We keep getting asked by small drinks makers (juice, sake, cold brew) for a floor-standing machine that closes one bottle at a time. The operator sets a filled bottle with a loose 28 mm aluminium pilfer-proof cap in it, and the machine forms the cap's thread and tamper band onto the glass. I expect to sell about 25 a year. Bottles run from 35 to 90 mm across and 90 to 200 mm tall with the cap on, up to 2 kg full, and the glass varies by 2 mm either way in height. The cap people want a top load we can set anywhere from 0.9 to 1.6 kN. One person should get 400 bottles an hour, and change bottle size by hand without tools.

Customers have 200 V single phase on a NEMA L6-15 locking cord, and shop air at 0.5 MPa. Keep it to 600 W. It has to stand in 800 by 800 mm of floor with the door shut, and weigh under 200 kg so a pallet truck and a small lift can take it. These rooms get sticky and are wiped down every day, not hosed, so IP20 will do. Nobody's hands can be near the works while they move. If the operator lets go or the air fails, the head must not drop and the spinning must stop at once.

I'd like to build it for about 1.5 million yen, parts and labour. We are a normal special-machine shop: welding, polishing, milling, turning, grinding, sheet work and a printer or two, with outside firms for castings, mouldings, gears, hardening and plating, and the usual catalogue suppliers.

**Design reasoning**

**What the cap asks of the machine**

Three things must happen in order: press the cap down, roll it while it is pressed, then let go. The largest setting governs the structure. I allow 1.72 kN from the load spring at the moment the rollers close, plus about 0.42 kN to shut them, so 2.14 kN pushes the head up and the table down.

At 400 an hour each bottle has 9 s. Clamping, a 60 mm stroke each way at 100 mm/s, and 1.3 s of rolling take about 3 s. Hand loading can have the rest, so one head is enough.

**Spin the head, hold the bottle**

Spinning the bottle against fixed rollers would need a driven chuck for every diameter, with up to 2 kg of liquid in it. I hold the bottle and spin the head. The bottle stands on a fixed table directly over its post, so the top load runs straight down.

A frame with a post each side would stand where the bottle guides must slide. One column behind the bottle leaves both sides free. The price is a moment of 2.14 kN × 0.26 m = 556 N m. At the ram's neck, 68.95 mm outside and 56 mm inside, this gives about 31 MPa. The drive's base plate, 19 mm thick with 151 mm of width left in front of the ram, sees 2.14 kN × 0.2 m / 9,090 mm³ = 47 MPa. The slot in the ram lies on its side, near the neutral axis of this bending.

The electrics go in the base, because a cabinet beside the machine would use up the 800 mm of width.

**Two vertical movements**

Bottle heights differ by 110 mm. One long cylinder would travel all of that for every short bottle, adding 2.2 s to a cycle. I split the job:

- **Setting:** a handwheel, a 1:1 mitre gearbox and a Tr20x4 screw move the whole head 150 mm. The screw locks itself, and a knob clamps the ram. A rod beside the column keeps the head from swivelling and carries a scale. For about 60 kg, the wheel needs 600 N × 4 mm / 2π / 0.3 = 1.3 N m.
- **Stroke:** only a carriage with the spindle moves, 60 mm.

An electric stroke would need 2.14 kN × 0.1 m/s = 214 W at the head, on top of a 400 W spindle motor. That breaks the 600 W limit and works against the cost aim. An 80 mm air cylinder gives 2,510 N at 0.5 MPa. It stands 70 mm behind the spindle, so the guides carry 150 N m. Two 20 mm rods do this, each braced at its upper end. I estimate that 2,020 N is left after guide friction.

**Top load from a spring**

Air pressure alone would make the top load depend on friction and supply. Instead a still rod runs down the hollow spindle to the pressure block, with a 42 N/mm spring over it. As set, it is compressed 11 mm at rest and 17 mm more in use: 28 × 42 = 1.18 kN. A nut above the roof sets it from 0.8 to 1.8 kN.

**Four rollers, one cone**

Separate actuators in a spinning head would need a rotary air joint. The same 17 mm of overtravel can do the work. A cone, 44 mm widening to 55 mm, drives four followers outward, so the levers swing 9.9° and the rollers close in. They are shut to within 0.1 mm after 14 mm, which leaves 3 mm for a short bottle and 7 mm for a tall one.

Two rollers form the thread and two tuck the band. Leaf springs press them with about 97 and 85 N. Even if all four skidded at a friction of 0.5, they would ask 364 N × 0.5 × 13 mm = 2.4 N m. The motor gives 2.7 N m, geared 2.5 to 1 by a toothed belt, and 6.3 N m reaches the spindle.

The rollers and pressure block are stainless 420 with hardened working rims. The cone is case-hardened 16MnCr5. Levers, cross and shank are C45, blackened.

**Holding any bottle**

Two pairs of acetal jaws with 120° vees centre the bottle. Each guide slides and locks by a lever, and each jaw pair lifts 40 mm by a knob. The right side closes by a 12 mm air cylinder with 56 N, to steady the bottle.

**Made for 25 a year**

No piece justifies a mould or a pattern. The frame is square and rectangular tube with a 2 mm wall, sawn and welded. The cabinet's front, sides and top are 1.5 mm stainless 304, laser-cut, folded and polished, so they wipe clean. Most round pieces are turned. Post, column and ram are finished after welding, because welding pulls their faces out of true.

The deck is 15 mm steel plate, zinc plated, under a closed stainless cover. It needs the thickness for its threads; four windows take out 8 kg. Carriage, braces and guide block are milled aluminium. Cylinders, valves, screw, gearbox, motor, bearings and controls are bought.

**Hands, air and cables**

Two optical start buttons must be held for the whole cycle. Let go, and the safety relay dumps the air, check valves on the cylinder hold the head, and a spring brake stops the spindle. A pressure switch makes the relay do the same when the incoming air falls below 0.4 MPa. It sits in the dump valve's supply port, ahead of the spools, so dumping the air doesn't trip it.

The drive's cables and air rise through the control box's pole and reach the head by a conduit, whose arch gives slack for the height setting. The spindle is greased above a wiper, which keeps grease off the bottle.

**Building and servicing it**

Frame and electrics come first, then deck, column, post and table. The drive is built on its own plate and set on the ram as a unit, then hood, guard and control box follow. Only the spindle with its sleeve and still rod, and the motor shaft, stand inside the belt's loop, so a new belt needs the motor lifted, the still rod drawn up and the spindle let down; guide rods and bridge stay bolted. The head unscrews on an M52x1.5 thread.

**Check against the brief**

- **Bottles 35 to 90 mm across, 90 to 200 mm tall:** met; the settings cover about 29 to 100 mm, and 80 to 230 mm. Above about 78 mm across, a bottle rests on the rounded edges of the vees.
- **Height variation of 2 mm:** met if the head is set within 1 mm: 3 mm short and 7 mm tall.
- **Full bottle of 2 kg:** met; it adds 20 N to a table loaded with 2.14 kN (about 13 MPa in its 12 mm plate, against 205).
- **Thread and tamper band:** not shown; the roller forces must be proved on real caps, for leaks and opening torque.
- **Daily wiping:** the cabinet suits it; the blackened steel of the head and of the scale's rod can rust and needs nickel plating.
- **Top load 0.9 to 1.6 kN:** the spring covers it, but while the rollers close, the cone adds up to about 0.42 kN on the cap: 1.47 + 0.42 = 1.89 kN with 1.6 kN set, a miss. The cone must push less, or the cap people be asked about the peak. At 1.6 kN the cylinder has only about 6 % in hand at 0.5 MPa, so this is to be tested.
- **400 an hour:** to be tested with an operator.
- **Size change without tools:** met. Top load and roller settings do need tools.
- **Supply:** 200 V through an L6-15 inlet, met. Power is 400 W / 0.75 + 53 W of controls = 586 W, plus the 24 V supply's own loss, to be measured; over 600 W, the inverter's limit must come down.
- **Floor space:** met, about 708 by 706 mm over floor lugs, conduit and start buttons.
- **Mass under 200 kg:** estimated at 160 to 180 kg, to be weighed.
- **IP20:** vent slots are 5 mm wide or less; finger test to be done.
- **Hands away from the works:** provided for the operator, who needs both hands on the buttons, if all stops within 0.2 m / 1.6 m/s = 0.125 s (ISO 13855), or else the buttons must move outward; missed for a second person, who can reach in under the guard. The guard must close off the bottle station on every side down to the table, however high the head is set, with an interlocked front door that stops air and spindle as the buttons do; working that door will take some of the 9 s. How the guard's walls follow the head through 150 mm, pass the bottle guides and leave their levers within reach is still to be worked out. Above the roof, the load nut, spring and tail arm move up to 60 mm in the open and need a cover.
- **Safe stop:** provided for when the operator lets go and when the air fails; stopping time and holding to be tested. If only the air fails, the check valves hold the head but would leave the spindle turning until the buttons are released, so the pressure switch trips the safety relay and so sets the brake.
- **Cost:** not costed; to be priced against 1.5 million yen before release. Air instead of a servo, one cone instead of four actuators, and no special tooling serve it.

Weak spots: the machine is top-heavy and, standing free, tips at an estimated 16°. A 6 mm lug is therefore welded under each foot plate and reaches out past the side. An M10 threaded rod, with a nut above and below the lug, ties it to an anchor in the floor, and to a wide pallet in transit. The rollers come some 30 mm below the guard when they work, so the operator's safety rests on the two buttons.

The model that follows still lacks the closed guard and the roof's cover. I hold back its release until both are in.

design.py (build123d, millimetres) builds the pieces and their assembly, and ends with product, the parts list, where each made piece names the folder of its shop programs. Its other words: bodies: what moves as one, the first standing still; joins: how the copies of a body hold; joints: a tree, each at 0 in the pose drawn; stops: copies that meet at the end of a range; loops: pins that close a linkage; couples: gears, screws, belts and cables; followers: pushed along until they touch; springs: their two ends; cables: drawn only; order: each copy with the way it comes from, and how far; show: about six seconds of the product at work; along: threaded on before the wire is fixed; carries: the load of its use; yearly: how many are made in a year; spec: the ratings, loads, sizes and flows of such a product; drives: what moves each axis; tools: tool points with their payload; unit: two parts of one bought reducer or screw. Part 1 of 6:

FILE: design.py
"""Single-head roll-on bottle capper: cabinet, table, column, drive, head and controls."""

import math

from build123d import *


UP, DOWN, RIGHT, LEFT, BACK, FRONT = (0, 0, 1), (0, 0, -1), (1, 0, 0), (-1, 0, 0), (0, 1, 0), (0, -1, 0)
SIDES = (1, -1)
PITCH = {3: 0.5, 4: 0.7, 5: 0.8, 6: 1, 8: 1.25, 10: 1.5, 12: 1.75, 16: 2}
CLEAR = {3: 3.4, 4: 4.5, 5: 5.5, 6: 6.6, 8: 9, 10: 11, 12: 13.5}
FINE = 1.5  # pitch of glands, locknuts and the head's thread
RUN, TIGHT = 0.05, 0.02  # play of a running fit, off the shaft; grip on a dowel or key
RIVET_NUT, CLINCH_NUT, CLINCH_STUD = 6, 5.4, 4  # holes for the threads that tube and sheet are given
REBATE_W, REBATE_H = 2.5, 1.6  # under the rim of each foot on the deck, for an O-ring of 2 mm cord


def place(at, z=UP, x=None):
    """A frame at a point, with its z along a direction."""
    return Plane(at, x_dir=x or (RIGHT if z[2] else UP), z_dir=z).location


def seats(points, way=UP, on=Location()):
    """Frames for screws whose heads lie at the points and look that way."""
    return [on * place(p, way) for p in points]


def polar_point(r, angle):
    return r * math.cos(math.radians(angle)), r * math.sin(math.radians(angle))


def flipped(frames, gap):
    """Frames for nuts on the far side of a grip."""
    return [f * place((0, 0, -gap), DOWN) for f in frames]


def sunk(frames, gap):
    """The same frames, so much further in."""
    return [f * Pos(0, 0, -gap) for f in frames]


def circle_of(d, count, z=0, first=45):
    """Points spaced evenly on a pitch circle."""
    return [(*polar_point(d / 2, first + 360 * k / count), z) for k in range(count)]


def corners_of(x, y, z=0):
    """The four points at plus and minus x and y."""
    return [(i * x, j * y, z) for i in SIDES for j in SIDES]


def thread(male, d, start, end, pitch=None):
    """A thread between two points, or two heights on the piece's axis."""
    start, end = ((0, 0, v) if isinstance(v, (int, float)) else tuple(v) for v in (start, end))
    return {"male": male, "d": d, "pitch": pitch or PITCH[d], "from": start, "to": end}


# Cabinet
CAB_W, CAB_D, SKIRT_Z, DECK_Z = 550, 600, 60, 620
SKIN, SHEET, RIM, RIM_PLAY = 1.5, 2, 25, 1.2
BODY_X, BODY_Y = CAB_W / 2 - 2, CAB_D / 2 - 2
TUBE, TUBE_WALL, TUBE_R, FRONT_RAIL_D = 40, 2, 4, 20
DECK_T, CAP_T, FOOT_PLATE, FOOT_T = 15, 10, 56, 16
FRAME_Z, FRAME_TOP = SKIRT_Z + FOOT_T, DECK_Z - SKIN - DECK_T
LEG_X, LEG_Y, LEG_L = BODY_X - SKIN - TUBE / 2, BODY_Y - SKIN - TUBE / 2, FRAME_TOP - CAP_T - FRAME_Z
SIDE_RAIL_L, CROSS_RAIL_L = 2 * LEG_Y - TUBE, 2 * LEG_X - TUBE
RAIL_Z = (FRAME_Z + TUBE / 2, FRAME_TOP - TUBE / 2)
FOOT_X, FOOT_Y = 243, 268
PANEL_H = FRAME_TOP - 0.5 - SKIRT_Z
DOOR_W, DOOR_H, DOOR_D = 460, 532, SKIN + TUBE - FRONT_RAIL_D
HINGE_X, HINGE_OUT, HINGE_Z, HINGE_L, HINGE_T, HINGE_HOLE = 233, 4, (128, 527), 50, 2, (13, 15)
DOOR_OPEN, LOCK_TURN, LOCK_L = 135, 90, 42
GLAND_M, GLAND_HOLE, GLAND_BORE = 20, 20.5, 14
GLAND_WAYS = ((0, -3, 6), (2.4, 3.2, 4), (-2.4, 3.2, 4))  # place and size of a start lead and the clamp's tubes

CABINET = Pos(0, CAB_D / 2, 0)
FACE_Y = CAB_D / 2 - BODY_Y
LEGS = [CABINET * Pos(x, y, FRAME_Z) * Rot(0, 0, 180 * (y > 0)) for x, y, _ in corners_of(-LEG_X, LEG_Y)]
HINGE_LEG = LEGS.pop()
LEG_CAPS = [CABINET * Pos(p) for p in corners_of(LEG_X, LEG_Y, FRAME_TOP - CAP_T)]
FOOT_PLATES = [CABINET * Pos(p) for p in corners_of(FOOT_X, FOOT_Y, SKIRT_Z)]
FEET = [CABINET * Pos(p) for p in corners_of(FOOT_X, FOOT_Y)]
FLOOR_LUGS = [CABINET * Pos(x, y, SKIRT_Z) * Rot(0, 0, 180 * (x < 0)) for x, y, _ in corners_of(FOOT_X, FOOT_Y)]  # they reach out past the sides
SIDE_RAILS = [CABINET * place((s * LEG_X, -SIDE_RAIL_L / 2, z), BACK, (s, 0, 0)) for s in SIDES for z in RAIL_Z]
REAR_RAILS = [CABINET * place((-CROSS_RAIL_L / 2, LEG_Y, z), RIGHT, BACK) for z in RAIL_Z]
FRONT_RAILS = [CABINET * place((-CROSS_RAIL_L / 2, (TUBE - FRONT_RAIL_D) / 2 - LEG_Y, z), RIGHT, BACK) for z in RAIL_Z]
FLOOR_PLATE = CABINET * Pos(0, 0, FRAME_Z - SKIN)
DECK_PLATE = CABINET * Pos(0, 0, FRAME_TOP)
DECK_COVER = CABINET * place((0, 0, DECK_Z), DOWN)
RIGHT_PANEL, LEFT_PANEL = (CABINET * place((s * BODY_X, 0, SKIRT_Z + PANEL_H / 2), (-s, 0, 0), (0, -s, 0)) for s in SIDES)
REAR_PANEL = CABINET * place((0, BODY_Y, SKIRT_Z + PANEL_H / 2), FRONT, RIGHT)
DOOR = place((0, FACE_Y, SKIRT_Z + DOOR_H / 2), BACK, LEFT)
HINGES = [place((HINGE_X, FACE_Y, z), FRONT, RIGHT) for z in HINGE_Z]
LOCK = place((-204, FACE_Y, 323), FRONT, RIGHT)

RIGHT_SCREWS, LEFT_SCREWS = (seats([(s * BODY_X, y, z) for z in RAIL_Z for y in (-240, -100, 100, 240)], (s, 0, 0), CABINET) for s in SIDES)
RIGHT_STILE_SCREWS, LEFT_STILE_SCREWS = (seats([(s * LEG_X, -BODY_Y, z) for z in RAIL_Z], FRONT, CABINET) for s in SIDES)
REAR_SCREW_X = 200
REAR_SCREWS = seats([(x, BODY_Y, z) for z in RAIL_Z for x in (-REAR_SCREW_X, 0, REAR_SCREW_X, -LEG_X, LEG_X)], BACK, CABINET)
DOOR_HINGE_SCREWS, LEG_HINGE_SCREWS = ([h * Pos(i * HINGE_HOLE[0], j * HINGE_HOLE[1], HINGE_T) for h in HINGES for j in SIDES] for i in (-1, 1))
DECK_SCREWS = seats(corners_of(LEG_X, LEG_Y, DECK_Z - SKIN), UP, CABINET)
DECK_GLANDS = seats([(s * 180, 95, DECK_Z) for s in SIDES])
AIR_GLAND = place((BODY_X, 350, 150), RIGHT)
INLET, INLET_D, INLET_L, INLET_T = CABINET * place((-150, BODY_Y, 170), BACK, RIGHT), 42, 30, 2  # the mains cord plugs in here
INLET_HOLES = [(s * 27, 0, INLET_T) for s in SIDES]
INLET_SCREWS = seats(INLET_HOLES, UP, INLET)
AIR_STAND, AIR_STEP = 45, 32
AIR_UNIT = Pos(BODY_X + AIR_STAND, 418, 312)
AIR_SCREWS = seats([(4 - AIR_STAND, 0, s * 34) for s in SIDES], RIGHT, AIR_UNIT)

# Door stay: a slotted link from a bar in the door to a pin on the lower rail
DOOR_BAR_T, LINK_W, LINK_T, LINK_SLOT, SHOULDER_D, SHOULDER_L = 4, 18, 3, 6.4, 6, 4
LINK_Z = RAIL_Z[0] + TUBE / 2
HINGE_AT, LINK_PIVOT, LINK_PIN = (Vector(x, FACE_Y + y, LINK_Z) for x, y in ((HINGE_X, -HINGE_OUT), (103, 12), (53, DOOR_D + FRONT_RAIL_D / 2)))
LINK_SHUT, LINK_OPEN = ((LINK_PIN - HINGE_AT - (LINK_PIVOT - HINGE_AT).rotate(Axis.Z, turn)).length for turn in (0, DOOR_OPEN))
DOOR_BAR = Pos(0, FACE_Y + 2 * SKIN, LINK_Z + SHOULDER_L)
LINK = place(LINK_PIVOT + Vector(UP) * (SHOULDER_L - LINK_T) / 2, UP, LINK_PIN - LINK_PIVOT)
LINK_SCREWS = [place(LINK_PIVOT + Vector(UP) * SHOULDER_L, DOWN), place(LINK_PIN)]

# Back plate and what it carries
PLATE_Z = sum(RAIL_Z) / 2
BACK_PLATE = CABINET * place((0, LEG_Y - TUBE / 2, PLATE_Z), FRONT, RIGHT)
GEAR = BACK_PLATE * Pos(0, -PLATE_Z, SHEET)  # x across, y the height over the floor, z out of the plate
BACK_PLATE_SCREWS = seats([(x, z, 0) for z in RAIL_Z for x in (-REAR_SCREW_X, 0, REAR_SCREW_X)], UP, GEAR)
DIN_L, DIN_X, DIN_Z = 300, -55, (460, 290)
DIN_RAILS = [GEAR * Pos(DIN_X, z, 0) for z in DIN_Z]
DIN_SCREWS = [rail * Pos(x, 0, 1) for rail in DIN_RAILS for x in (-DIN_L / 2 + 15, 0, DIN_L / 2 - 15)]
RAIL_UNITS = {  # rail, middle along it, width, height, depth
    "Breaker": (0, -110, 36, 85, 72), "Noise filter": (0, -65, 45, 90, 60), "Power supply": (0, -15, 40, 90, 100),
    "Contactor": (0, 40, 45, 62, 78), "Safety relay": (1, 105, 22, 100, 110), "Controller": (1, 20, 130, 90, 85),
    "Terminal strip": (1, -90, 70, 56, 46)}
ON_RAIL = {name: DIN_RAILS[rail] * Pos(x, 0, 0) for name, (rail, x, *_) in RAIL_UNITS.items()}
CONTACTORS = [ON_RAIL["Contactor"] * Pos(x, 0, 0) for x in (0, 50)]
INVERTER, INVERTER_HOLES = GEAR * Pos(160, 440, 0), [(0, s * 71, 4) for s in SIDES]
VALVE_H, VALVE_HOLES = 24, [(0, s * 14, 24) for s in SIDES]
CLAMP_VALVE = GEAR * Pos(170, 200, 0)
DUMP_VALVE, DUMP_H = GEAR * Pos(110, 150, 0), 45
DUMP_HOLES = [(s * 18, 20, DUMP_H) for s in SIDES]
DUMP_SCREWS = seats(DUMP_HOLES, UP, DUMP_VALVE)
INVERTER_SCREWS, CLAMP_VALVE_SCREWS = seats(INVERTER_HOLES, UP, INVERTER), seats(VALVE_HOLES, UP, CLAMP_VALVE)
PLATE_NUTS = flipped(DIN_SCREWS, 1 + SHEET) + flipped(INVERTER_SCREWS, 4 + SHEET) + flipped(CLAMP_VALVE_SCREWS, VALVE_H + SHEET) + flipped(DUMP_SCREWS, DUMP_H + SHEET)
PLATE_EARTH, FRAME_EARTH, LUG_T = GEAR * Pos(-195, 215, 0), Pos(-185, 500, FRAME_Z), 0.8
DOOR_EARTH = DOOR_BAR * place((190, 9, DOOR_BAR_T), UP, LEFT)
CORD_BUSH = GEAR * Pos(INLET.position.X, INLET.position.Z, 0)

# Table, start buttons and bottle guides
SPINDLE_Y = 100
TABLE_W, TABLE_D, TABLE_T, TABLE_Z = 450, 270, 12, 755
POST_D, POST_WALL, POST_FLANGE, POST_PCD, POST_FOOT_T, POST_HEAD_T = 88.9, 4, 130, 110, 15, 14
SOCKET = 3  # a welded tube sits so deep in its flange
POST_Z, POST_TOP = DECK_Z + POST_FOOT_T - SOCKET, TABLE_Z - TABLE_T - POST_HEAD_T + SOCKET
CENTRE = Pos(0, SPINDLE_Y, 0)
POST_FOOT, POST_HEAD = CENTRE * Pos(0, 0, DECK_Z), CENTRE * place((0, 0, TABLE_Z - TABLE_T), DOWN)
TABLE = CENTRE * Pos(0, 0, TABLE_Z - TABLE_T)
POST_SCREWS = seats(circle_of(POST_PCD, 4, POST_FOOT_T, 0), UP, POST_FOOT)
TABLE_SCREWS = seats(circle_of(POST_PCD, 6, POST_HEAD_T, 30), UP, POST_HEAD)  # from below, so that the table's top is plain
BRACKET_T, BUTTON_M = 4, 30
SWITCH_BRACKETS = [Pos(s * 190, -62, TABLE_Z - TABLE_T - BRACKET_T) for s in SIDES]
BRACKET_SCREWS = [b * place((s * 20, 56, 0), DOWN) for b in SWITCH_BRACKETS for s in SIDES]
JAW_L, JAW_W, JAW_T, JAW_Z, JAW_MOUTH, JAW_ANGLE = 60, 50, 12, (6, 25), 40, 120
HOLDER_T, UPRIGHT_T, UPRIGHT_W, UPRIGHT_H, KNOB_Z = 8, 8, 32, 70, 53
PAD_T, LEFT_SLIDE_T, RIGHT_SLIDE_T, SLIDE_SLOT = 4, 10, 6, 6.4
PAD_X, RIB_W, RIB_H, PAD_PIN = (113, 150), 12, 2, (118, 11)  # a rib on the dowelled pad keeps each slide in line
# Each jaw holder slides up its upright by a T-slot, on a shoulder screw and the knob's screw; the knob clamps it by a square nut
JAW_PIN_Z, JAW_LIFT, JAW_SLOT, JAW_NUT, JAW_NUT_T, JAW_LEDGE = 63.5, 40, 6 + RUN, 10, 5, 2.9
JAW_PIN_SHOULDER, JAW_PIN_THREAD = 3, 7
JAW_RELIEF, JAW_RELIEF_R = 1.5, 8  # in each jaw plate's back, where it passes the knob's tip
JAW_GROOVE, JAW_KNOB_TURN, JAW_KNOB_OUT = JAW_NUT + 0.2, 180, 6 * 360
GUIDE_IN, GUIDE_OUT, CLAMP_STROKE, LEVER_TURN, LEVER_SWING = 5, 36, 40, 60, (87.8, 152)
JAW_BACK = JAW_L + HOLDER_T + UPRIGHT_T
JAW_X, CLAMP_SPARE = 10, 2  # the right jaw meets the bottle with that much stroke left
RIGHT_GUIDE, LEFT_GUIDE = GUIDES = [CENTRE * place((JAW_X + CLAMP_STROKE - CLAMP_SPARE, 0, TABLE_Z)), CENTRE * place((-JAW_X, 0, TABLE_Z), UP, LEFT)]  # x away from the bottle
LEVER_X, PIN_X, LEVER_Y = 121, 137, (55, 0)
JAW_PLATES = [g * Pos(0, 0, z) for g in GUIDES for z in JAW_Z]
JAW_HOLDERS = [g * place((JAW_L, 0, 0), RIGHT, BACK) for g in GUIDES]
UPRIGHTS = [g * place((JAW_L + HOLDER_T, 0, 0), RIGHT, BACK) for g in GUIDES]
JAW_SCREWS = [h * Pos(s * 20.5, z + JAW_T / 2, HOLDER_T) for h in JAW_HOLDERS for z in JAW_Z for s in SIDES]
JAW_KNOBS = [u * Pos(0, KNOB_Z, UPRIGHT_T) for u in UPRIGHTS]
CLAMP_H, CLAMP_BODY = 26, (JAW_BACK + 12, JAW_BACK + 92)
CLAMP = RIGHT_GUIDE * Pos(0, 0, PAD_T + RIGHT_SLIDE_T)
UPRIGHT_HOLES = [[(s * 11, z, 0) for s in SIDES] for z in (PAD_T + RIGHT_SLIDE_T + CLAMP_H / 2, PAD_T + LEFT_SLIDE_T / 2)]
UPRIGHT_SCREWS = [seat for u, holes in zip(UPRIGHTS, UPRIGHT_HOLES) for seat in seats(holes, DOWN, u)]
CLAMP_HOLES = [(x, s * 10, CLAMP_H) for x in (CLAMP_BODY[0] + 8, CLAMP_BODY[1] - 8) for s in SIDES]
CLAMP_PORTS, THROTTLE_L = [(CLAMP_BODY[1], s * 12, 18) for s in SIDES], 16
RIGHT_SLIDE, LEFT_SLIDE = (g * Pos(0, 0, PAD_T) for g in GUIDES)
CLAMP_LEVERS = [g * Pos(LEVER_X, y, PAD_T + t) * Rot(0, 0, turn) for g, y, t, turn in zip(GUIDES, LEVER_Y, (RIGHT_SLIDE_T, LEFT_SLIDE_T), (125, 10))]
GUIDE_PINS = [g * Pos(PIN_X, y, -10) for g, y in zip(GUIDES, LEVER_Y)]
PAD_PINS = [g * Pos(PAD_PIN[0], y + PAD_PIN[1], -8.5) for g, y in zip(GUIDES, LEVER_Y)]
JAW_PINS = [u * place((0, JAW_PIN_Z, 0), DOWN) for u in UPRIGHTS]
JAW_NUTS = flipped(JAW_KNOBS, UPRIGHT_T + JAW_LEDGE)

# Column and height setting
COLUMN_Y, COLUMN_D, COLUMN_WALL, COLUMN_FOOT_D, COLUMN_FOOT_T = 360, 114.3, 6, 170, 20
COLLAR_Z, COLLAR_D, NECK_Z, NECK_D, BLOCK_Z, BLOCK_SEAT, BLOCK_TOP = 935, 120, 1012, 88, 1058, 84, 1108
SKIRT_FOOT, SKIRT_D, SKIRT_BORE = 853, 117, 96  # the collar is welded to the tube well below its bushes
SPIGOT_D, SPIGOT_L, TUBE_END_D = 105, 30, 112.5  # turned on the tube's ends
RAM_D, RAM_WALL, RAM_Z, RAM_BUSH, RAM_BUSH_L, PLUG_D, PLUG_T = 70, 7, 740, 75, 30, 58, 15
RAM_FLANGE_D, RAM_FLANGE_T, RAM_PILOT, RAM_NECK, RAM_SEAT = 120, 14, 6, 1140, 69
RAISE, LEAD = 150, 4  # for bottles 80 to 230 tall
WHEEL_Z, WHEEL_D, BOSS_NOSE, BOSS_IN, BOSS_FACE, BOSS_FLANGE, BOSS_END = 982, 112, 24, 16, 54, 8, 160
RAM_SLOT = BOSS_NOSE + 0.1  # the slot's ends meet the boss and end the travel
MITRE_END, MITRE_SHAFT, MITRE_FLAT, WHEEL_HUB, WHEEL_FLAT = 25, 10, 4, 26, 5
STAY_AT, STAY_D, STAY_Z, STAY_BUSH_L = (-45, -60), 12, 962, 16  # it stands on the column and guides the housing against swivelling
EYE_M, EYE_D, EYE_T, EYE_L = 8, 18, 9, 25  # DIN 444
TICK, LONG_TICK, TICK_DEPTH, LONG_TICK_DEPTH = 2, 10, 0.25, 0.5
LOCK_Z, LOCK_KNOB_TURN, LOCK_KNOB_OUT = 1068, 180, 14 * 360
HOUSING_Z, DRIVE_T = 1170, 19  # 20 plate, ground on both faces
COLUMN = Pos(0, COLUMN_Y, 0)
COLUMN_FOOT, COLLAR, GUIDE_BLOCK, RAM = (COLUMN * Pos(0, 0, z) for z in (DECK_Z, COLLAR_Z, BLOCK_Z, RAM_Z))
RAM_FLANGE = COLUMN * Pos(0, 0, HOUSING_Z - RAM_FLANGE_T)
WHEEL_AXIS = COLUMN * place((0, 0, WHEEL_Z), LEFT)
COLUMN_SCREWS = seats(circle_of(144, 6, COLUMN_FOOT_T, 0), UP, COLUMN_FOOT)
BOSS_SCREWS = seats(circle_of(41, 4, BOSS_FACE + BOSS_FLANGE), UP, WHEEL_AXIS)
LEAD_NUT_HOLES = circle_of(45, 4, -10)
RAM_SCREWS = seats(corners_of(17, 42, HOUSING_Z + DRIVE_T), UP, COLUMN)  # between the runs of the belt
BLOCK_R = 52
BLOCK_SCREWS = [GUIDE_BLOCK * Rot(0, 0, turn) * place((BLOCK_R, 0, 25), RIGHT) for turn in (30, 150)]
LOCK_KNOB = COLUMN * place((0, RAM_D / 2 + 25, LOCK_Z), BACK)
STAY, STAY_BUSH = (COLUMN * Pos(*STAY_AT, z) for z in (STAY_Z, HOUSING_Z))
STAY_L, FIRST_TICK = HOUSING_Z + RAISE + DRIVE_T - STAY_Z, HOUSING_Z - STAY_Z
STAY_EYE = STAY * place((0, 0, -EYE_T / 2), Vector(STAY_AT).normalized(), UP)  # z away from the column

# Drive housing
HOUSING_W, HOUSING_Y, HOUSING_TOP = 170, (40, 620), 1515
HOUSING_H, HOOD_X, END_FLANGE, ROOF_FLANGE = HOUSING_TOP - HOUSING_Z, HOUSING_W / 2 - SKIN, 30, 110
HOUSING_MID, ROOF_L = sum(HOUSING_Y) / 2, HOUSING_Y[1] - HOUSING_Y[0] - 2 * END_FLANGE
DRIVE_PLATE, DRIVE_TOP = Pos(0, HOUSING_MID, HOUSING_Z), HOUSING_Z + DRIVE_T
END_COVERS = [place((0, y, HOUSING_Z + HOUSING_H / 2), way, x) for y, way, x in zip(HOUSING_Y, (BACK, FRONT), (LEFT, RIGHT))]
ROOF = place((0, HOUSING_MID, HOUSING_TOP), DOWN)
RIGHT_COVER, LEFT_COVER = (place((s * HOUSING_W / 2, HOUSING_MID, HOUSING_Z + HOUSING_H / 2), (-s, 0, 0), (0, -s, 0)) for s in SIDES)
COVER_SCREW_Y, COVER_SCREW_Z = (HOUSING_Y[0] + 17, HOUSING_MID, HOUSING_Y[1] - 17), (HOUSING_Z + DRIVE_T / 2, 1418)
LOW_COVER_SCREWS, TOP_COVER_SCREWS = ([place((s * HOUSING_W / 2, y, z), (s, 0, 0)) for s in SIDES for y in COVER_SCREW_Y] for z in COVER_SCREW_Z)
HOUSING_ELBOW = place((HOUSING_W / 2, 565, 1215), RIGHT)
GUARD_W, GUARD_Y, GUARD_Z, GUARD_T, GUARD_BRACKET_T, GUARD_BRACKET_H = 222, (8, 172), (852, 1213), 5, 6, 90
GUARD_H = GUARD_Z[1] - GUARD_Z[0]
GUARD_FRONT = place((0, GUARD_Y[0], GUARD_Z[0]), BACK, LEFT)
GUARD_SIDES = [place((x, GUARD_Y[0] + GUARD_T, GUARD_Z[0]), RIGHT, BACK) for x in (GUARD_W / 2 - GUARD_T, -GUARD_W / 2)]
GUARD_KNOB_X, GUARD_KNOB_Z = 45, 1124
GUARD_BRACKETS = [place((s * GUARD_KNOB_X, GUARD_Y[0] + GUARD_T, HOUSING_Z - GUARD_BRACKET_H / 2), BACK, LEFT) for s in SIDES]
GUARD_KNOBS = seats([(s * GUARD_KNOB_X, GUARD_Y[0], GUARD_KNOB_Z) for s in SIDES], FRONT)
GUARD_SCREWS = seats([(s * GUARD_KNOB_X, y, HOUSING_Z - GUARD_BRACKET_T) for s in SIDES for y in (51, 65)], DOWN)
ROOF_POST_W, ROOF_POST_H, ROOF_PAD_T, TAIL_ROLLER_D = 15, 200, 4, 16
FORK_D, FORK_W, FORK_H, FORK_R = 6, 46, 23, 9
ROOF_POST = Pos((TAIL_ROLLER_D + ROOF_POST_W) / 2, 166, HOUSING_TOP - SHEET - ROOF_PAD_T)
FORK = ROOF_POST * Pos(-5, 0, ROOF_POST_H - FORK_D / 2)

# Spindle drive and stroke
STROKE = 60
QUILL_Z, QUILL_D, QUILL_FLANGE_D, QUILL_TOP, RETAINER_T = 1140, 76, 108, 1199, 4
SLEEVE_D, SLEEVE_COLLAR, SLEEVE_TOP, MAIN_BEARING_D, MAIN_BEARING_W, SEAL_D = 45, 50, 1240, 68, 12, 62  # 6909 bearings
MAIN_BEARING_Z = (1155, QUILL_TOP - MAIN_BEARING_W)
SPACER_Z = MAIN_BEARING_Z[0] + MAIN_BEARING_W
WIPER_D, WIPER_W, GREASE_Z, GREASE_WAY = 40, 5, 1151, 2  # grease goes in above the lip seal, through the sleeve and up its keyway; the wiper keeps it off the bottle
GREASE_NIPPLE = CENTRE * place((0, QUILL_D / 2, GREASE_Z), BACK)
BELT_Z, BELT_W, BELT_T, BIG_PULLEY_D, SMALL_PULLEY_D, PULLEY_TOP = 1212, 15, 2.2, 94.5, 37.2, 1230  # 5M, 60 and 24 teeth
MOTOR_Y, MOTOR_PLATE_Z, MOTOR_PLATE_T, MOTOR_SPIGOT, MOTOR_SHAFT = 519, 1234, 8, 70, 14  # IEC 71 B14
MOTOR_PLATE = Pos(0, MOTOR_Y, MOTOR_PLATE_Z)
MOTOR = MOTOR_PLATE * Pos(0, 0, MOTOR_PLATE_T)
MOTOR_HOLES, MOTOR_FEET = circle_of(85, 4), corners_of(68, 75)
MOTOR_SPACERS = [Pos(x, MOTOR_Y + y, DRIVE_TOP) for x, y, _ in MOTOR_FEET]
ROD_X, ROD_Y, ROD_D, ROD_SEAT, BRIDGE_SEAT = 60, 170, 20, 10, 5
CARRIAGE_Z, CARRIAGE_T, BUSHING_D, BUSHING_FLANGE_T, BRIDGE_Z, BRIDGE_T = 1305, 25, 32, 8, 1379, 12
CARRIAGE_TOP, ROD_Z = CARRIAGE_Z + CARRIAGE_T, DRIVE_TOP - ROD_SEAT
CARRIAGE, BRIDGE = CENTRE * Pos(0, 0, CARRIAGE_Z), Pos(0, ROD_Y, BRIDGE_Z)
CYLINDER, CYLINDER_W, CYLINDER_H, CYLINDER_HOLES = BRIDGE * Pos(0, 0, BRIDGE_T), 95.5, 54 + STROKE, corners_of(36, 36)  # ISO 21287, 80 bore
FLOAT_JOINT, FLOAT_JOINT_H = Pos(0, ROD_Y, CARRIAGE_TOP), 52
GUIDE_RODS = [Pos(s * ROD_X, ROD_Y, ROD_Z) for s in SIDES]
BUSHINGS, BUSHING_HOLES = [Pos(s * ROD_X, ROD_Y, CARRIAGE_Z) for s in SIDES], circle_of(43, 4, -BUSHING_FLANGE_T)
QUILL_SCREWS = seats(circle_of(94, 4, QUILL_TOP + RETAINER_T), UP, CENTRE)
LOW_ROD_SCREWS = seats([(s * ROD_X, ROD_Y, HOUSING_Z) for s in SIDES], DOWN)
TOP_ROD_SCREWS = seats([(s * ROD_X, ROD_Y, BRIDGE_Z + BRIDGE_T) for s in SIDES])
BRACE_T, BRACE_FOOT, BRACE_HEAD = 20, (50, 100), 75  # one behind each rod, outside the belt; its screws
BRACES = [place((s * ROD_X - BRACE_T / 2, ROD_Y, DRIVE_TOP), RIGHT, BACK) for s in SIDES]
LOW_BRACE_SCREWS = seats([(s * ROD_X, ROD_Y + y, HOUSING_Z) for s in SIDES for y in BRACE_FOOT], DOWN)
TOP_BRACE_SCREWS = seats([(s * ROD_X, BRACE_HEAD, BRIDGE_T) for s in SIDES], UP, BRIDGE)
CLIP_X, CLIP_BORE, CLIP_T, CLIP_REACH = 46, 16, 1, 15
CLIPS = [place((CLIP_X, y, DRIVE_TOP), UP, LEFT) for y in (475, 425)]
CLIP_SCREWS = [clip * Pos(CLIP_REACH, 0, CLIP_T) for clip in CLIPS]
DRIVE_EARTH = place((-46, 420, DRIVE_TOP), UP, FRONT)
BUSHING_SCREWS = [seat for b in BUSHINGS for seat in seats(BUSHING_HOLES, DOWN, b)]
STROKE_VALVE, DRIVE_TERMINALS = Pos(-68, 335, DRIVE_TOP), place((70, 385, DRIVE_TOP), UP, BACK)
REED_SWITCHES = [CYLINDER * Pos(CYLINDER_W / 2 - 4, 0, z) for z in (8, 8 + STROKE)]
SPINDLE_D, SPINDLE_Z, SPINDLE_TOP, SPINDLE_COLLAR, SPINDLE_BORE = 30, 1107, 1340, 38, 14
TOP_BEARING = (25, 52, 15)  # 6205
TOP_BEARING_Z = CARRIAGE_TOP - TOP_BEARING[2]
KEY_W, KEY_H, KEY_FLOOR, SHORT_KEY, LONG_KEY = 8, 7, 11, (1115, 1133), (1210, 1290)  # DIN 6885
KEYWAY_W, KEYWAY_TO = KEY_W + 0.1, KEY_FLOOR + KEY_H + 0.3
PULLEY_KEY_W, PULLEY_KEY_FLOOR, PULLEY_KEY = 6, 19, (1203, 1225)
BUSH_D, BUSH_BORE, BUSH_L = 16, 12, 20
CAP_FLANGE_T, CAP_TOP, TUBE_Z = 8, 1356, 1348
CAP_SCREWS = seats(circle_of(66, 4, CARRIAGE_TOP + CAP_FLANGE_T), UP, CENTRE)

# Top load
SPRING_TUBE_D, SPRING_TUBE_BORE, SPRING_TUBE_TOP, SPRING_TUBE_SLOT = 18, 13, 1650, 6.5
LOAD_NUT_Z, LOAD_NUT_D, LOAD_NUT_H, SEAT_Z, SEAT_H = 1588, 38, 24, 1364, 16
LOAD_NUT_DOWN = 16  # the tube's thread ends so far under the nut, which limits the top load
CROSS_PIN_Z, CROSS_PIN_D = SEAT_Z + SEAT_H / 2, 6
LOAD_SPRING = {"wire": 6.5, "outer": 34, "active_coils": 21, "free_length": 219, "fitted_length": LOAD_NUT_Z - SEAT_Z - SEAT_H}
CENTRE_ROD_Z, CENTRE_ROD_TOP, TAIL_TOP, TAIL_ARM_Z, TAIL_ARM_T, TAIL_ARM_L = 963, 1616, 1692, 1670, 12, 59
TAIL_ROLLER = CENTRE * place((0, TAIL_ARM_L + 1, TAIL_ARM_Z + TAIL_ARM_T / 2), BACK)

# Head
HEAD_TURN, OVERTRAVEL, FLOAT = -45, 24, 5
WORKING_TRAVEL = 17  # the arms are shut from 14 on, so a bottle may be 3 shorter or 7 taller
HEAD_M, NOSE_Z, NOSE_D, NOSE_NECK, NOSE_TAPER, NOSE_FLANGE_Z, NOSE_TOP = 52, 1034, 60, 46, (1076, 1083), 1100, 1112  # M52x1.5
FLANGE_L, FLANGE_W, FLANGE_R, FLANGE_T, FLANGE_HUB, FLANGE_TOP = 86, 48, 6, 12, 44, 1134  # a spanner on its sides holds the spindle while heads are changed
FLANGE_D, STUD_X = 96, 33  # the nose's flange is turned to this size before its sides are milled
NIP = 0.2  # the spindle's collar stands so far out of the nose, which the two studs therefore clamp on it
RING_NUT_Z, CONE_Z, CONE_TOP, CONE_SMALL, CONE_LARGE, CONE_RISE, CONE_DWELL, CONE_SHOULDER = 1021, 968, 1052, 44, 55, (971, 984), 997, 1018
CONE_CREST_R = 5  # the followers roll over this blend from the ramp onto the dwell
SHANK_Z, SHANK_TOP, SHANK_D, SHANK_BORE, SHANK_BUSH, SHANK_BUSH_L = 919, 1056, 30, 18, 34, 25
BARREL_D, SHANK_COLLAR, SHANK_COLLAR_T = 30, 35, 3  # the cross is pressed down on the collar
DRIVER, DRIVER_FLOOR, DRIVER_SEAT, DRIVER_W, DRIVER_T = (1001, 1017), 11.7, 22, 28, 4  # a key in the cone drives the shank
DRIVER_Z, DRIVER_L = sum(DRIVER) / 2, DRIVER[1] - DRIVER[0]
SHANK_GROOVE, SHANK_CLIP_T = 28.6, 1.5  # DIN 471
OILER_Z, OILER_D, OILER_L = 1004, 8, 9  # set a little high, clear of the followers' track
PIVOT_R, PIVOT_Z, PIVOT_D, CROSS_T, CROSS_W, CROSS_SEAT, ARM_W = 34, 938, 6, 12, 28, 31, 16
FOLLOWER_UP, FOLLOWER_D, FOLLOWER_W, FOLLOWER_PIN, FORK_GAP, FORK_ROOT = 32, 13, 5, 4, 5.4, 24.5  # 624 bearing
ARM_OPEN = math.degrees(math.asin((CONE_LARGE - CONE_SMALL) / 2 / FOLLOWER_UP))
# Lever and roller holder swing on one pin. Three leaves on the lever press the holder inward through the force screw, until the setting screw meets the lever's tail.
# Thread and tuck rollers shut on 24 and 25, with 75 and 66 N of preload. A formed 28 mm cap holds them on 25.4 and 26.5, with 97 and 85 N; a turn of the force screw adds 36 or 32 N.
# The leaves then bear 330 MPa open, 440 to 490 on the formed cap and 620 on the thread's crest.
ARM_FACE, LEAF_T, LEAF_W, LEAVES, LEAF_Z, LEAF_HOLES, LEAF_ROOT = 8, 1.5, 14, 3, (-46, 21), (16.5, 8), 3
LEAF_KNEE, LEAF_SET, LEAF_FREE = 1, 1, 2  # a leaf sits bent inward by 1 degree below its clamp, and is made with 2 more
STACK_T, LEAF_CLAMP_T, FORCE_Z, FORCE_L = LEAVES * LEAF_T, 4, -40, 16
TONGUE_W, TONGUE_TOP, CHEEK_T, CHEEK_R, TAIL_FACE, TAIL_END, SETTING_Z, SETTING_L = 7.8, 9.5, 4, 7.5, -3.5, -17.5, -14.5, 8
HOLDER_FACE, HOLDER_FOOT, HOLDER_SHOULDER, HOLDER_WALL, WEB_BACK, WEB_TOP, HOLDER_YIELD = 4, 1, -26, 2, -2, -10, 3
# The tuck rollers run 14.5 under the cap's top; with their bushes screwed out by 3 they reach the band of an 18 mm deep cap.
ROLLER_D, ROLLER_X, ROLLER_Z, ROLLER_NECK, THREAD_DROP, ROLLER_RIM = 28, -8, -59, 11, 7, 1.5  # the thread rollers
TUCK_D, TUCK_X, TUCK_Z, TUCK_NECK, TUCK_DROP = 18, -12.5, -52, 8, 22.5  # the tuck rollers' long necks pass beside the pressure block
ROLLER_BUSH_M, ROLLER_BUSH_L, TUCK_BUSH_M, TUCK_BUSH_L, ROLLER_BUSH_PITCH, BUSH_RIM, BUSH_RIM_T, BUSH_OUT = 12, 23, 10, 19, 1, 3, 3, 5
BUSH_SCREW_UP = 9  # a set screw locks each bush, so far over its lower end
HOLDER_Z, TUCK_HOLDER_Z = ROLLER_Z + BUSH_OUT, TUCK_Z + BUSH_OUT
HOLDER_BACK, TUCK_HOLDER_BACK = ROLLER_X - ROLLER_BUSH_M / 2 - HOLDER_WALL, TUCK_X - TUCK_BUSH_M / 2 - HOLDER_WALL
FLOAT_POCKET = 7  # in the bush, for the float spring; the washer stops on its rim
SMALL_BUSH_D, PIVOT_BUSH_L, STEM_PLAY = 8, 6, 0.04
RETURN_Z, RETURN_R, RETURN_POCKET = -13, 14, 1
RETURN_SPRING = {"wire": 0.6, "outer": 5, "active_coils": 9, "free_length": 19, "fitted_length": 15.2}
FLOAT_SPRING = {"wire": 0.7, "outer": 7.6, "active_coils": 5, "free_length": 16.5, "fitted_length": FLOAT_POCKET + FLOAT}
RING_Z, RING_D, RING_T, RING_PCD = 964, 92, 3, 66
PRESSURE_Z, PRESSURE_TAPER, PRESSURE_TOP, IDLE_D = 874, (880, 884), 893, 18
IDLE_LOW_Z, IDLE_HIGH_Z, IDLE_BEARING_W, IDLE_GROOVE, IDLE_CLIP_T, BARREL_GROOVE = 922, 950, 6, 9.6, 1, 25.2  # 6901 and 71900, DIN 471 and 472
THRUST_WAY, THRUST_SEAT = 22.1, 22 - TIGHT / 2  # the 71900 passes free where the cross grips the shank, and is seated above it
PRESSURE_D, PRESSURE_MOUTH, CAP_SEAT = 34, 32.5, 4  # the mouth draws in a cap that stands 2 aside
BLADE_SLOT = 2
CROSS_Z = PIVOT_Z - CROSS_T / 2


def on_axis(z):
    """A frame on the spindle's axis, turned as the head stands."""
    return CENTRE * Pos(0, 0, z) * Rot(0, 0, HEAD_TURN)


def leaf_tip(bend):
    """The seat of the force screw on a leaf that is bent so far."""
    return Pos(0, LEAF_KNEE, 0) * Rot(bend, 0, 0) * Pos(0, FORCE_Z - LEAF_KNEE, 0)


SPOKES = [on_axis(PIVOT_Z) * Rot(0, 0, 90 * k) for k in range(4)]
ARMS = [spoke * Pos(PIVOT_R, 0, 0) * Rot(0, -ARM_OPEN, 0) for spoke in SPOKES]  # x outward, z up the arm
TUCK_ARMS, THREAD_ARMS = ARMS[0::2], ARMS[1::2]
ROLLERS = [arm * (Pos(ROLLER_X, 0, ROLLER_Z) if k % 2 else Pos(TUCK_X, 0, TUCK_Z)) for k, arm in enumerate(ARMS)]
TUCK_ROLLERS, THREAD_ROLLERS = ROLLERS[0::2], ROLLERS[1::2]
STEM_L, STEM_WASHER_T = (TUCK_BUSH_L + 0.1, ROLLER_BUSH_L + FLOAT), (0.5, 0.8)  # tuck and thread
STEM_ENDS = [roller * Pos(0, 0, STEM_L[k % 2]) for k, roller in enumerate(ROLLERS)]
LEAF = place((ARM_FACE, 0, 0), RIGHT, BACK)
LEAF_SCREWS = seats([(0, z, STACK_T + LEAF_CLAMP_T) for z in LEAF_HOLES], UP, LEAF)
LEAF_TIP = LEAF * leaf_tip(LEAF_SET)
FORCE_SCREW = LEAF_TIP * Pos(0, 0, HOLDER_FOOT - LEAF_TIP.position.X + FORCE_L)
SETTING_SCREW = place((TAIL_FACE + SETTING_L, 0, SETTING_Z), RIGHT)
BUSH_SCREWS = place((TUCK_X, TUCK_BUSH_M / 2 + 4, TUCK_Z + BUSH_SCREW_UP), BACK), place((ROLLER_X + ROLLER_BUSH_M / 2 + 4, 0, ROLLER_Z + BUSH_SCREW_UP), RIGHT)
DRIVE_KEY = on_axis(DRIVER_Z) * place((-DRIVER_SEAT, 0, 0), LEFT)
DRIVE_KEY_SCREWS = seats([(0, s * 9, DRIVER_T) for s in SIDES], UP, DRIVE_KEY)
OILER = on_axis(OILER_Z) * place((CONE_LARGE / 2, 0, 0), RIGHT)
FORK_FLOOR = 21  # radius at which the cross's forks end
CROSS_DOWEL = SPOKES[0] * place((FORK_FLOOR, 0, 0), RIGHT)
RETURN_SPRINGS = [spoke * place((RETURN_R, 0, RETURN_Z), RIGHT) for spoke in SPOKES]
STUDS = [CENTRE * Pos(s * STUD_X, 0, FLANGE_TOP) for s in SIDES]
STUD_LOCKNUTS, STUD_NUTS = sunk(STUDS, FLANGE_TOP - NOSE_TOP - FLANGE_T), flipped(STUDS, FLANGE_TOP - NOSE_FLANGE_Z)
RING_SCREWS = seats(circle_of(RING_PCD, 4, RING_T), UP, on_axis(RING_Z))
SLEEVE_THREADS = [thread(True, SLEEVE_D, SLEEVE_TOP - QUILL_Z, PULLEY_TOP - 2 - QUILL_Z, FINE)]
SPINDLE_THREADS = [thread(True, TOP_BEARING[0], SPINDLE_TOP - SPINDLE_Z, CARRIAGE_TOP - 1 - SPINDLE_Z, FINE)]
SPRING_TUBE_THREADS = [thread(True, SPRING_TUBE_D, SPRING_TUBE_TOP - TUBE_Z, LOAD_NUT_Z - LOAD_NUT_DOWN - TUBE_Z, FINE)]
LOAD_NUT_THREADS = [thread(False, SPRING_TUBE_D, 0, LOAD_NUT_H, FINE)]
NOSE_THREADS = [thread(False, HEAD_M, 0, CONE_TOP + 2 - NOSE_Z, FINE)]
RING_NUT_THREADS = [thread(False, HEAD_M, 0, NOSE_Z - RING_NUT_Z, FINE)]
CONE_THREADS = [thread(True, HEAD_M, CONE_TOP - CONE_Z, RING_NUT_Z - CONE_Z, FINE)]
IDLE_THREADS = [thread(True, 8, -10, -2)]
PRESSURE_THREADS = [thread(False, 8, CAP_SEAT + 3, PRESSURE_TOP - PRESSURE_Z)]
ROLLER_BUSH_THREADS, TUCK_BUSH_THREADS = (
    [thread(True, m, length, BUSH_OUT, ROLLER_BUSH_PITCH)] for m, length in ((ROLLER_BUSH_M, ROLLER_BUSH_L), (TUCK_BUSH_M, TUCK_BUSH_L)))

# Control box
POLE_D, POLE_WALL, POLE_FOOT_D, POLE_FOOT_T, POLE_HEAD_D, POLE_HEAD_T, POLE_WAY = 42.4, 2, 100, 10, 70, 8, 36
BOX_X, BOX_Z, BOX_W, BOX_H, BOX_Y, LID_D = 244.5, 1152.5, 225, 235, (295, 445), 18
LID_PLAY = 0.8  # the lid is screwed to the floor and the left wall, and clears the other two by this
BOX_FLOOR, BOX_ROOF, BOX_SIDE = BOX_Z - BOX_H / 2 + SKIN, BOX_Z + BOX_H / 2 - SKIN - LID_PLAY, BOX_X + BOX_W / 2 - SKIN - LID_PLAY
POLE = Pos(220, 349, 0)
POLE_FOOT, POLE_HEAD = POLE * Pos(0, 0, DECK_Z), POLE * place((0, 0, BOX_FLOOR), DOWN)
POLE_Z, POLE_TOP = DECK_Z + POLE_FOOT_T - SOCKET, BOX_FLOOR - POLE_HEAD_T + SOCKET
POLE_SCREWS = seats(circle_of(76, 4, POLE_FOOT_T), UP, POLE_FOOT)
BOX_SCREWS = seats(circle_of(58, 4, BOX_FLOOR + SHEET), UP, POLE)
BOX, LID = place((BOX_X - LID_PLAY / 2, BOX_Y[1], BOX_Z - LID_PLAY / 2), FRONT, RIGHT), place((BOX_X, BOX_Y[0], BOX_Z), BACK, LEFT)
PANEL = place((BOX_X, BOX_Y[0], BOX_Z), FRONT, RIGHT)  # x to the right, y up, z toward the operator
LID_SCREWS = seats([(s * 95, -BOX_H / 2, -12) for s in SIDES], FRONT, PANEL) + seats([(-BOX_W / 2, y, -12) for y in (-50, 100)], LEFT, PANEL)
SCREEN, SCREEN_CUT, SCREEN_HOLES = PANEL * Pos(0, 53, 0), (112, 54), corners_of(61, 28)
BUTTON_ROWS, BUTTON_HOLE, CONTACT_D = (-27, -75), 22.3, 30
LAMP_BUTTONS, SELECTORS = ([PANEL * Pos(x, y, 0) for y in BUTTON_ROWS] for x in (-66, -18))
STOP_BUTTON = PANEL * Pos(62, BUTTON_ROWS[1], 0)
OPERATORS = [*LAMP_BUTTONS, *SELECTORS, STOP_BUTTON]
LEGEND_H, LEGEND_T = 9, 0.8
LEGENDS, LAMP_LEGENDS = [s * Pos(0, 21, 0) for s in SELECTORS] + [STOP_BUTTON * Pos(0, 32, 0)], [b * Pos(0, 20, 0) for b in LAMP_BUTTONS]
TOWER, TOWER_HOLES = Pos(250, 370, BOX_ROOF), circle_of(60, 3, 4, 90)
BOX_ELBOW = place((BOX_SIDE, 372, 1232), RIGHT)
MAIN_SWITCH, MAIN_SWITCH_HOLES = place((BOX_SIDE, 365, 1182), RIGHT, BACK), [(s * 26, 0, 3) for s in SIDES]
BOX_TERMINALS, TERMINAL_HOLES = BOX * Pos(0, -10, SHEET), [(s * 33, 0, 4) for s in SIDES]
TERMINAL_WAYS, TERMINAL_PITCH, TERMINAL_ROW_PITCH = 20, 5, 10  # in two rows
VENTS = [place((BOX_SIDE, 385, 1072 + 10 * k), RIGHT, BACK) for k in range(7)]
TOWER_SCREWS, SWITCH_SCREWS = seats(TOWER_HOLES, UP, TOWER), seats(MAIN_SWITCH_HOLES, UP, MAIN_SWITCH)
BOX_NUTS = flipped(LID_SCREWS, SKIN + SHEET) + flipped(TOWER_SCREWS, 4 + SHEET) + flipped(SWITCH_SCREWS, 3 + SHEET)
BOX_EARTH = BOX * place((-70, -40, SHEET), UP, FRONT)
STUD_FLANGE_T = 0.8
EARTH_STUDS = [PLATE_EARTH, FRAME_EARTH, DOOR_EARTH, BOX_EARTH]
EARTHS = [*sunk(EARTH_STUDS, -STUD_FLANGE_T), DRIVE_EARTH]
TERMINAL_STUDS = sunk(seats(TERMINAL_HOLES, UP, BOX_TERMINALS), 4 + SHEET)
CABLE_BUSHES = [CORD_BUSH, POLE * Pos(0, 0, BOX_FLOOR + SHEET)]
ELBOW_OUT, ELBOW_UP = 34, 34


# Features. Each works on the part that is being built; holes and turned outlines are also listed for the programs.
HOLES, OUTLINES = [], []
ON_END = (Align.CENTER, Align.CENTER, Align.MIN)
POINT, LEAD_IN = 0.3, 0.4  # length of a drill's point, in diameters; chamfer at the mouth of a fit


def block(x0, x1, y0, y1, z0, z1, r=0, mode=Mode.ADD):
    """A block between limits, its upright edges rounded by r."""
    with BuildSketch(Plane.XY.offset(z0)) as plan:
        with Locations(((x0 + x1) / 2, (y0 + y1) / 2)):
            RectangleRounded(x1 - x0, y1 - y0, r) if r else Rectangle(x1 - x0, y1 - y0)
    extrude(plan.sketch, z1 - z0, mode=mode)


def slab(w, d, z0, z1, r=0, mode=Mode.ADD):
    """A block centred on the z axis."""
    block(-w / 2, w / 2, -d / 2, d / 2, z0, z1, r, mode)


def peg(d, length, at=(0, 0, 0), way=UP, mode=Mode.ADD):
    """A cylinder that starts at a point."""
    with Locations(place(at, way)):
        Cylinder(d / 2, length, align=ON_END, mode=mode)


def disc(d, z0, z1, mode=Mode.ADD):
    """A cylinder on the z axis."""
    peg(d, z1 - z0, (0, 0, z0), UP, mode)


def hexagon(flats, z0, z1, mode=Mode.ADD):
    with BuildSketch(Plane.XY.offset(z0)) as plan:
        RegularPolygon(flats / 2, 6, major_radius=False)
    extrude(plan.sketch, z1 - z0, mode=mode)


def slot(start, end, width, depth, way=DOWN, mode=Mode.SUBTRACT):
    """A round-ended slot between two centres, sunk that way."""
    start, end = Vector(start), Vector(end)
    with BuildSketch(Plane((start + end) / 2, x_dir=end - start, z_dir=way)) as plan:
        SlotCenterToCenter((end - start).length, width)
    extrude(plan.sketch, depth, mode=mode)


def wrap(r0, r1, at):
    """The outline round a circle at the origin and a second one."""
    heading, spread = math.degrees(math.atan2(at[1], at[0])), math.degrees(math.acos((r0 - r1) / math.hypot(*at)))
    near = [polar_point(r0, heading + turn) for turn in (spread, 180, -spread)]
    far = [Vector(at) + Vector(polar_point(r1, heading + turn)) for turn in (-spread, 0, spread)]
    with BuildSketch() as plan:
        with BuildLine():
            ThreePointArc(near)
            Line(near[-1], far[0])
            ThreePointArc(far)
            Line(far[-1], near[0])
        make_face()
    return plan.sketch


def square_tube(w, d, length):
    slab(w, d, 0, length, TUBE_R)
    slab(w - 2 * TUBE_WALL, d - 2 * TUBE_WALL, 0, length, TUBE_R - TUBE_WALL, Mode.SUBTRACT)


def under(frames, piece=Location(), gap=0):
    """Where holes start in a piece that lies so far under these seats, and which way they run."""
    frames = [piece.inverse() * f * Pos(0, 0, -gap) for f in frames]
    return [(f.position, -f.z_axis.direction) for f in frames]


def spots(points, way=DOWN):
    return [(Vector(p), Vector(way)) for p in points]


def sink(where, kind, outline, **sizes):
    """Cuts a hole of this outline (radius, depth) at each spot."""
    with BuildPart() as cutter:
        with BuildSketch(Plane.XZ):
            Polygon((0, 0), *outline, align=None)
        revolve(axis=Axis.Z)
    add([Plane(at, z_dir=way).location * cutter.part for at, way in where], mode=Mode.SUBTRACT)
    HOLES.extend({"kind": kind, "at": at, "way": way, **sizes} for at, way in where)


def drill(where, d, depth, blind=False):
    """Plain holes, right through a wall of that depth or ending in the drill's point."""
    sink(where, "drill", [(d / 2, 0), (d / 2, depth), (0, depth + POINT * d * blind)], d=d, depth=depth, blind=blind)

def ream(where, d, depth, blind=False):
    """Fits with a lead-in, reamed or bored; a blind one is a seat with a flat floor."""
    sink(where, "seat" if blind else "ream", [(d / 2 + LEAD_IN, 0), (d / 2, LEAD_IN), (d / 2, depth), (0, depth)], d=d, depth=depth, blind=blind)


def counterbore(where, d, depth):
    """Flat-bottomed recesses."""
    sink(where, "flat", [(d / 2, 0), (d / 2, depth), (0, depth)], d=d, depth=depth, blind=True)


def countersink(where, m, depth):
    """Clearance holes for ISO 10642 heads."""
    head, d = 2.24 * m, CLEAR[m]
    sink(where, "countersink", [(head / 2, 0), (d / 2, (head - d) / 2), (d / 2, depth), (0, depth)], d=d, depth=depth, blind=False, head=head)


def tap(where, m, depth, blind=False, pitch=None):
    """Tapped holes; a blind one is drilled three pitches deeper."""
    pitch = pitch or PITCH[m]
    core = round((m - pitch) * 10 + 0.1) / 10
    drilled = depth + 3 * pitch
    end = [(core / 2, depth), (core / 2, drilled), (0, drilled + POINT * core)] if blind else [(0, depth)]
    sink(where, "tap", [(m / 2, 0), (m / 2, depth), *end], d=m, depth=depth, blind=blind, pitch=pitch, core=core, drilled=drilled)


def contour(start, steps, origin, inward, edge, rounds):
    """The points (radius, z, arc radius) of one side of a turned piece, with its corners broken or rounded."""
    points, z = [], start - origin
    for size, level in steps:
        first, last = size if isinstance(size, tuple) else (size, size)
        points += [p for p in ((first / 2, z), (last / 2, level - origin)) if p not in points[-1:]]
        z = level - origin
    beyond = 1000 * inward
    row = [Vector(*p) for p in ((beyond, points[0][1]), *points, (beyond, z))]
    sign = -1 if inward else 1
    grooves = [(b.Y, c.Y) for a, b, c, d in zip(row, row[1:], row[2:], row[3:])
               if b.X == c.X and c.Y - b.Y <= 4 and a.Y == b.Y and c.Y == d.Y and sign * (a.X - b.X) > 0 and sign * (d.X - c.X) > 0]
    out = []
    for a, b, c in zip(row, row[1:], row[2:]):
        come, go = (b - a).normalized(), (c - b).normalized()
        turn, angle = come.cross(go).Z, math.radians(come.get_angle(go))
        radius = rounds.get(b.Y + origin)
        cut = min(edge, 0.4 * (b - a).length, 0.4 * (c - b).length)
        if radius and sign * turn > 0:
            cut = radius * math.tan(angle / 2)
        elif sign * turn < 0.99 or cut < 0.2 or any(b.Y in g for g in grooves):
            out.append((b.X, b.Y, 0))
            continue
        else:
            radius = 0
        p, q = b - come * cut, b + go * cut
        out += [(p.X, p.Y, 0), (q.X, q.Y, math.copysign(radius, turn))]
    return out


def turned(start, outside, inside=(), origin=0, edge=0.5, rounds=None):
    """A body of revolution. Each step is (diameter, height it runs to); a pair of diameters is a cone.
    Outer corners get a lead-in chamfer of edge, or the radius that rounds gives for their height."""
    outer = contour(start, outside, origin, False, edge, rounds or {})
    inner = contour(start, inside, origin, True, edge, {}) if inside else [(0, outer[0][1], 0), (0, outer[-1][1], 0)]
    with BuildSketch(Plane.XZ) as half:
        with BuildLine():
            for a, b in zip(outer, outer[1:]):
                RadiusArc(a[:2], b[:2], -b[2]) if b[2] else Line(a[:2], b[:2])
            Polyline(outer[0][:2], *[p[:2] for p in inner], outer[-1][:2])
        make_face()
    revolve(half.sketch, Axis.Z)
    OUTLINES.append((outer, inner if inside else []))


def bend_radius(t):
    return t * (1 if t < 3 else 1.25 if t < 6 else 1.5)


def tray(w, d, t, flanges):
    """A sheet of w by d outside, lying on z = 0, with flanges {side: height} bent up square.
    Where two flanges meet, the corner is TIG welded and dressed; it is drawn open"""
    r = bend_radius(t)
    half = {RIGHT: w / 2, LEFT: w / 2, BACK: d / 2, FRONT: d / 2}
    flat = {side: size - (r + t) * (side in flanges) for side, size in half.items()}
    block(-flat[LEFT], flat[RIGHT], -flat[FRONT], flat[BACK], 0, t)
    for side, height in flanges.items():
        ahead, behind = (side[1], -side[0], 0), (-side[1], side[0], 0)
        across = Plane(Vector(side) * flat[side] + Vector(behind) * flat[behind], x_dir=side, z_dir=ahead)
        with BuildSketch(across) as section:
            with Locations((0, r + t)):
                Circle(r + t)
                Circle(r, mode=Mode.SUBTRACT)
            Rectangle(r + t, r + t, align=Align.MIN, mode=Mode.INTERSECT)
            with Locations((r, r + t)):
                Rectangle(t, height - r - t, align=Align.MIN)
        extrude(section.sketch, flat[ahead] + flat[behind])
        ears = [(r - 0.2) * (end in flanges) for end in (behind, ahead)]  # they close a corner between two flanges
        with BuildSketch(across.offset(-ears[0])) as leg:
            with Locations((r, r + 2 * t)):
                Rectangle(t, height - r - 2 * t, align=Align.MIN)
        extrude(leg.sketch, flat[ahead] + flat[behind] + sum(ears))


def tube_flange(d, t, tube, way, sealed=False):
    """A disc with a socket in its top for a welded pipe, which may be 1 % over size."""
    turned(0, [*[(d - 2 * REBATE_W, REBATE_H)] * sealed, (d, t)], [(way, t - SOCKET), (round(1.01 * tube, 1), t)], edge=0.4 if sealed else 1)


def pipe(d, wall, length):
    disc(d, 0, length)
    disc(d - 2 * wall, 0, length, Mode.SUBTRACT)


def slide_slot(y):
    """The ends' centres of the slot by which a bottle guide stops on its pin and its lever's screw."""
    spare = (SLIDE_SLOT - 6) / 2
    return (LEVER_X - GUIDE_OUT + spare, y, 0), (PIN_X + GUIDE_IN - spare, y, 0)


def guideway(y, t):
    """That slot, and the groove that runs on the pad's rib."""
    slot(*slide_slot(y), SLIDE_SLOT, t, UP)
    block(0, 2 * PIN_X, y - RIB_W / 2, y + RIB_W / 2, 0, RIB_H + 0.2, mode=Mode.SUBTRACT)


def keyseat(ends, width, floor, origin, side=RIGHT):
    """A closed seat for a parallel key in a shaft, its floor that far from the axis."""
    low, high = (Vector(side) * floor + Vector(0, 0, z - origin) for z in (ends[0] + width / 2, ends[1] - width / 2))
    slot(low, high, width - TIGHT, 6, side)


# Cabinet
def make_leg(hinges=False):
    with BuildPart() as leg:
        square_tube(TUBE, TUBE, LEG_L)
        drill(under(RIGHT_STILE_SCREWS, HINGE_LEG, SKIN), RIVET_NUT, TUBE_WALL)
        if hinges:
            drill(under(LEG_HINGE_SCREWS, HINGE_LEG, HINGE_T + SKIN), RIVET_NUT, TUBE_WALL)
    return leg.part


def make_hinge_leg():
    return make_leg(hinges=True)
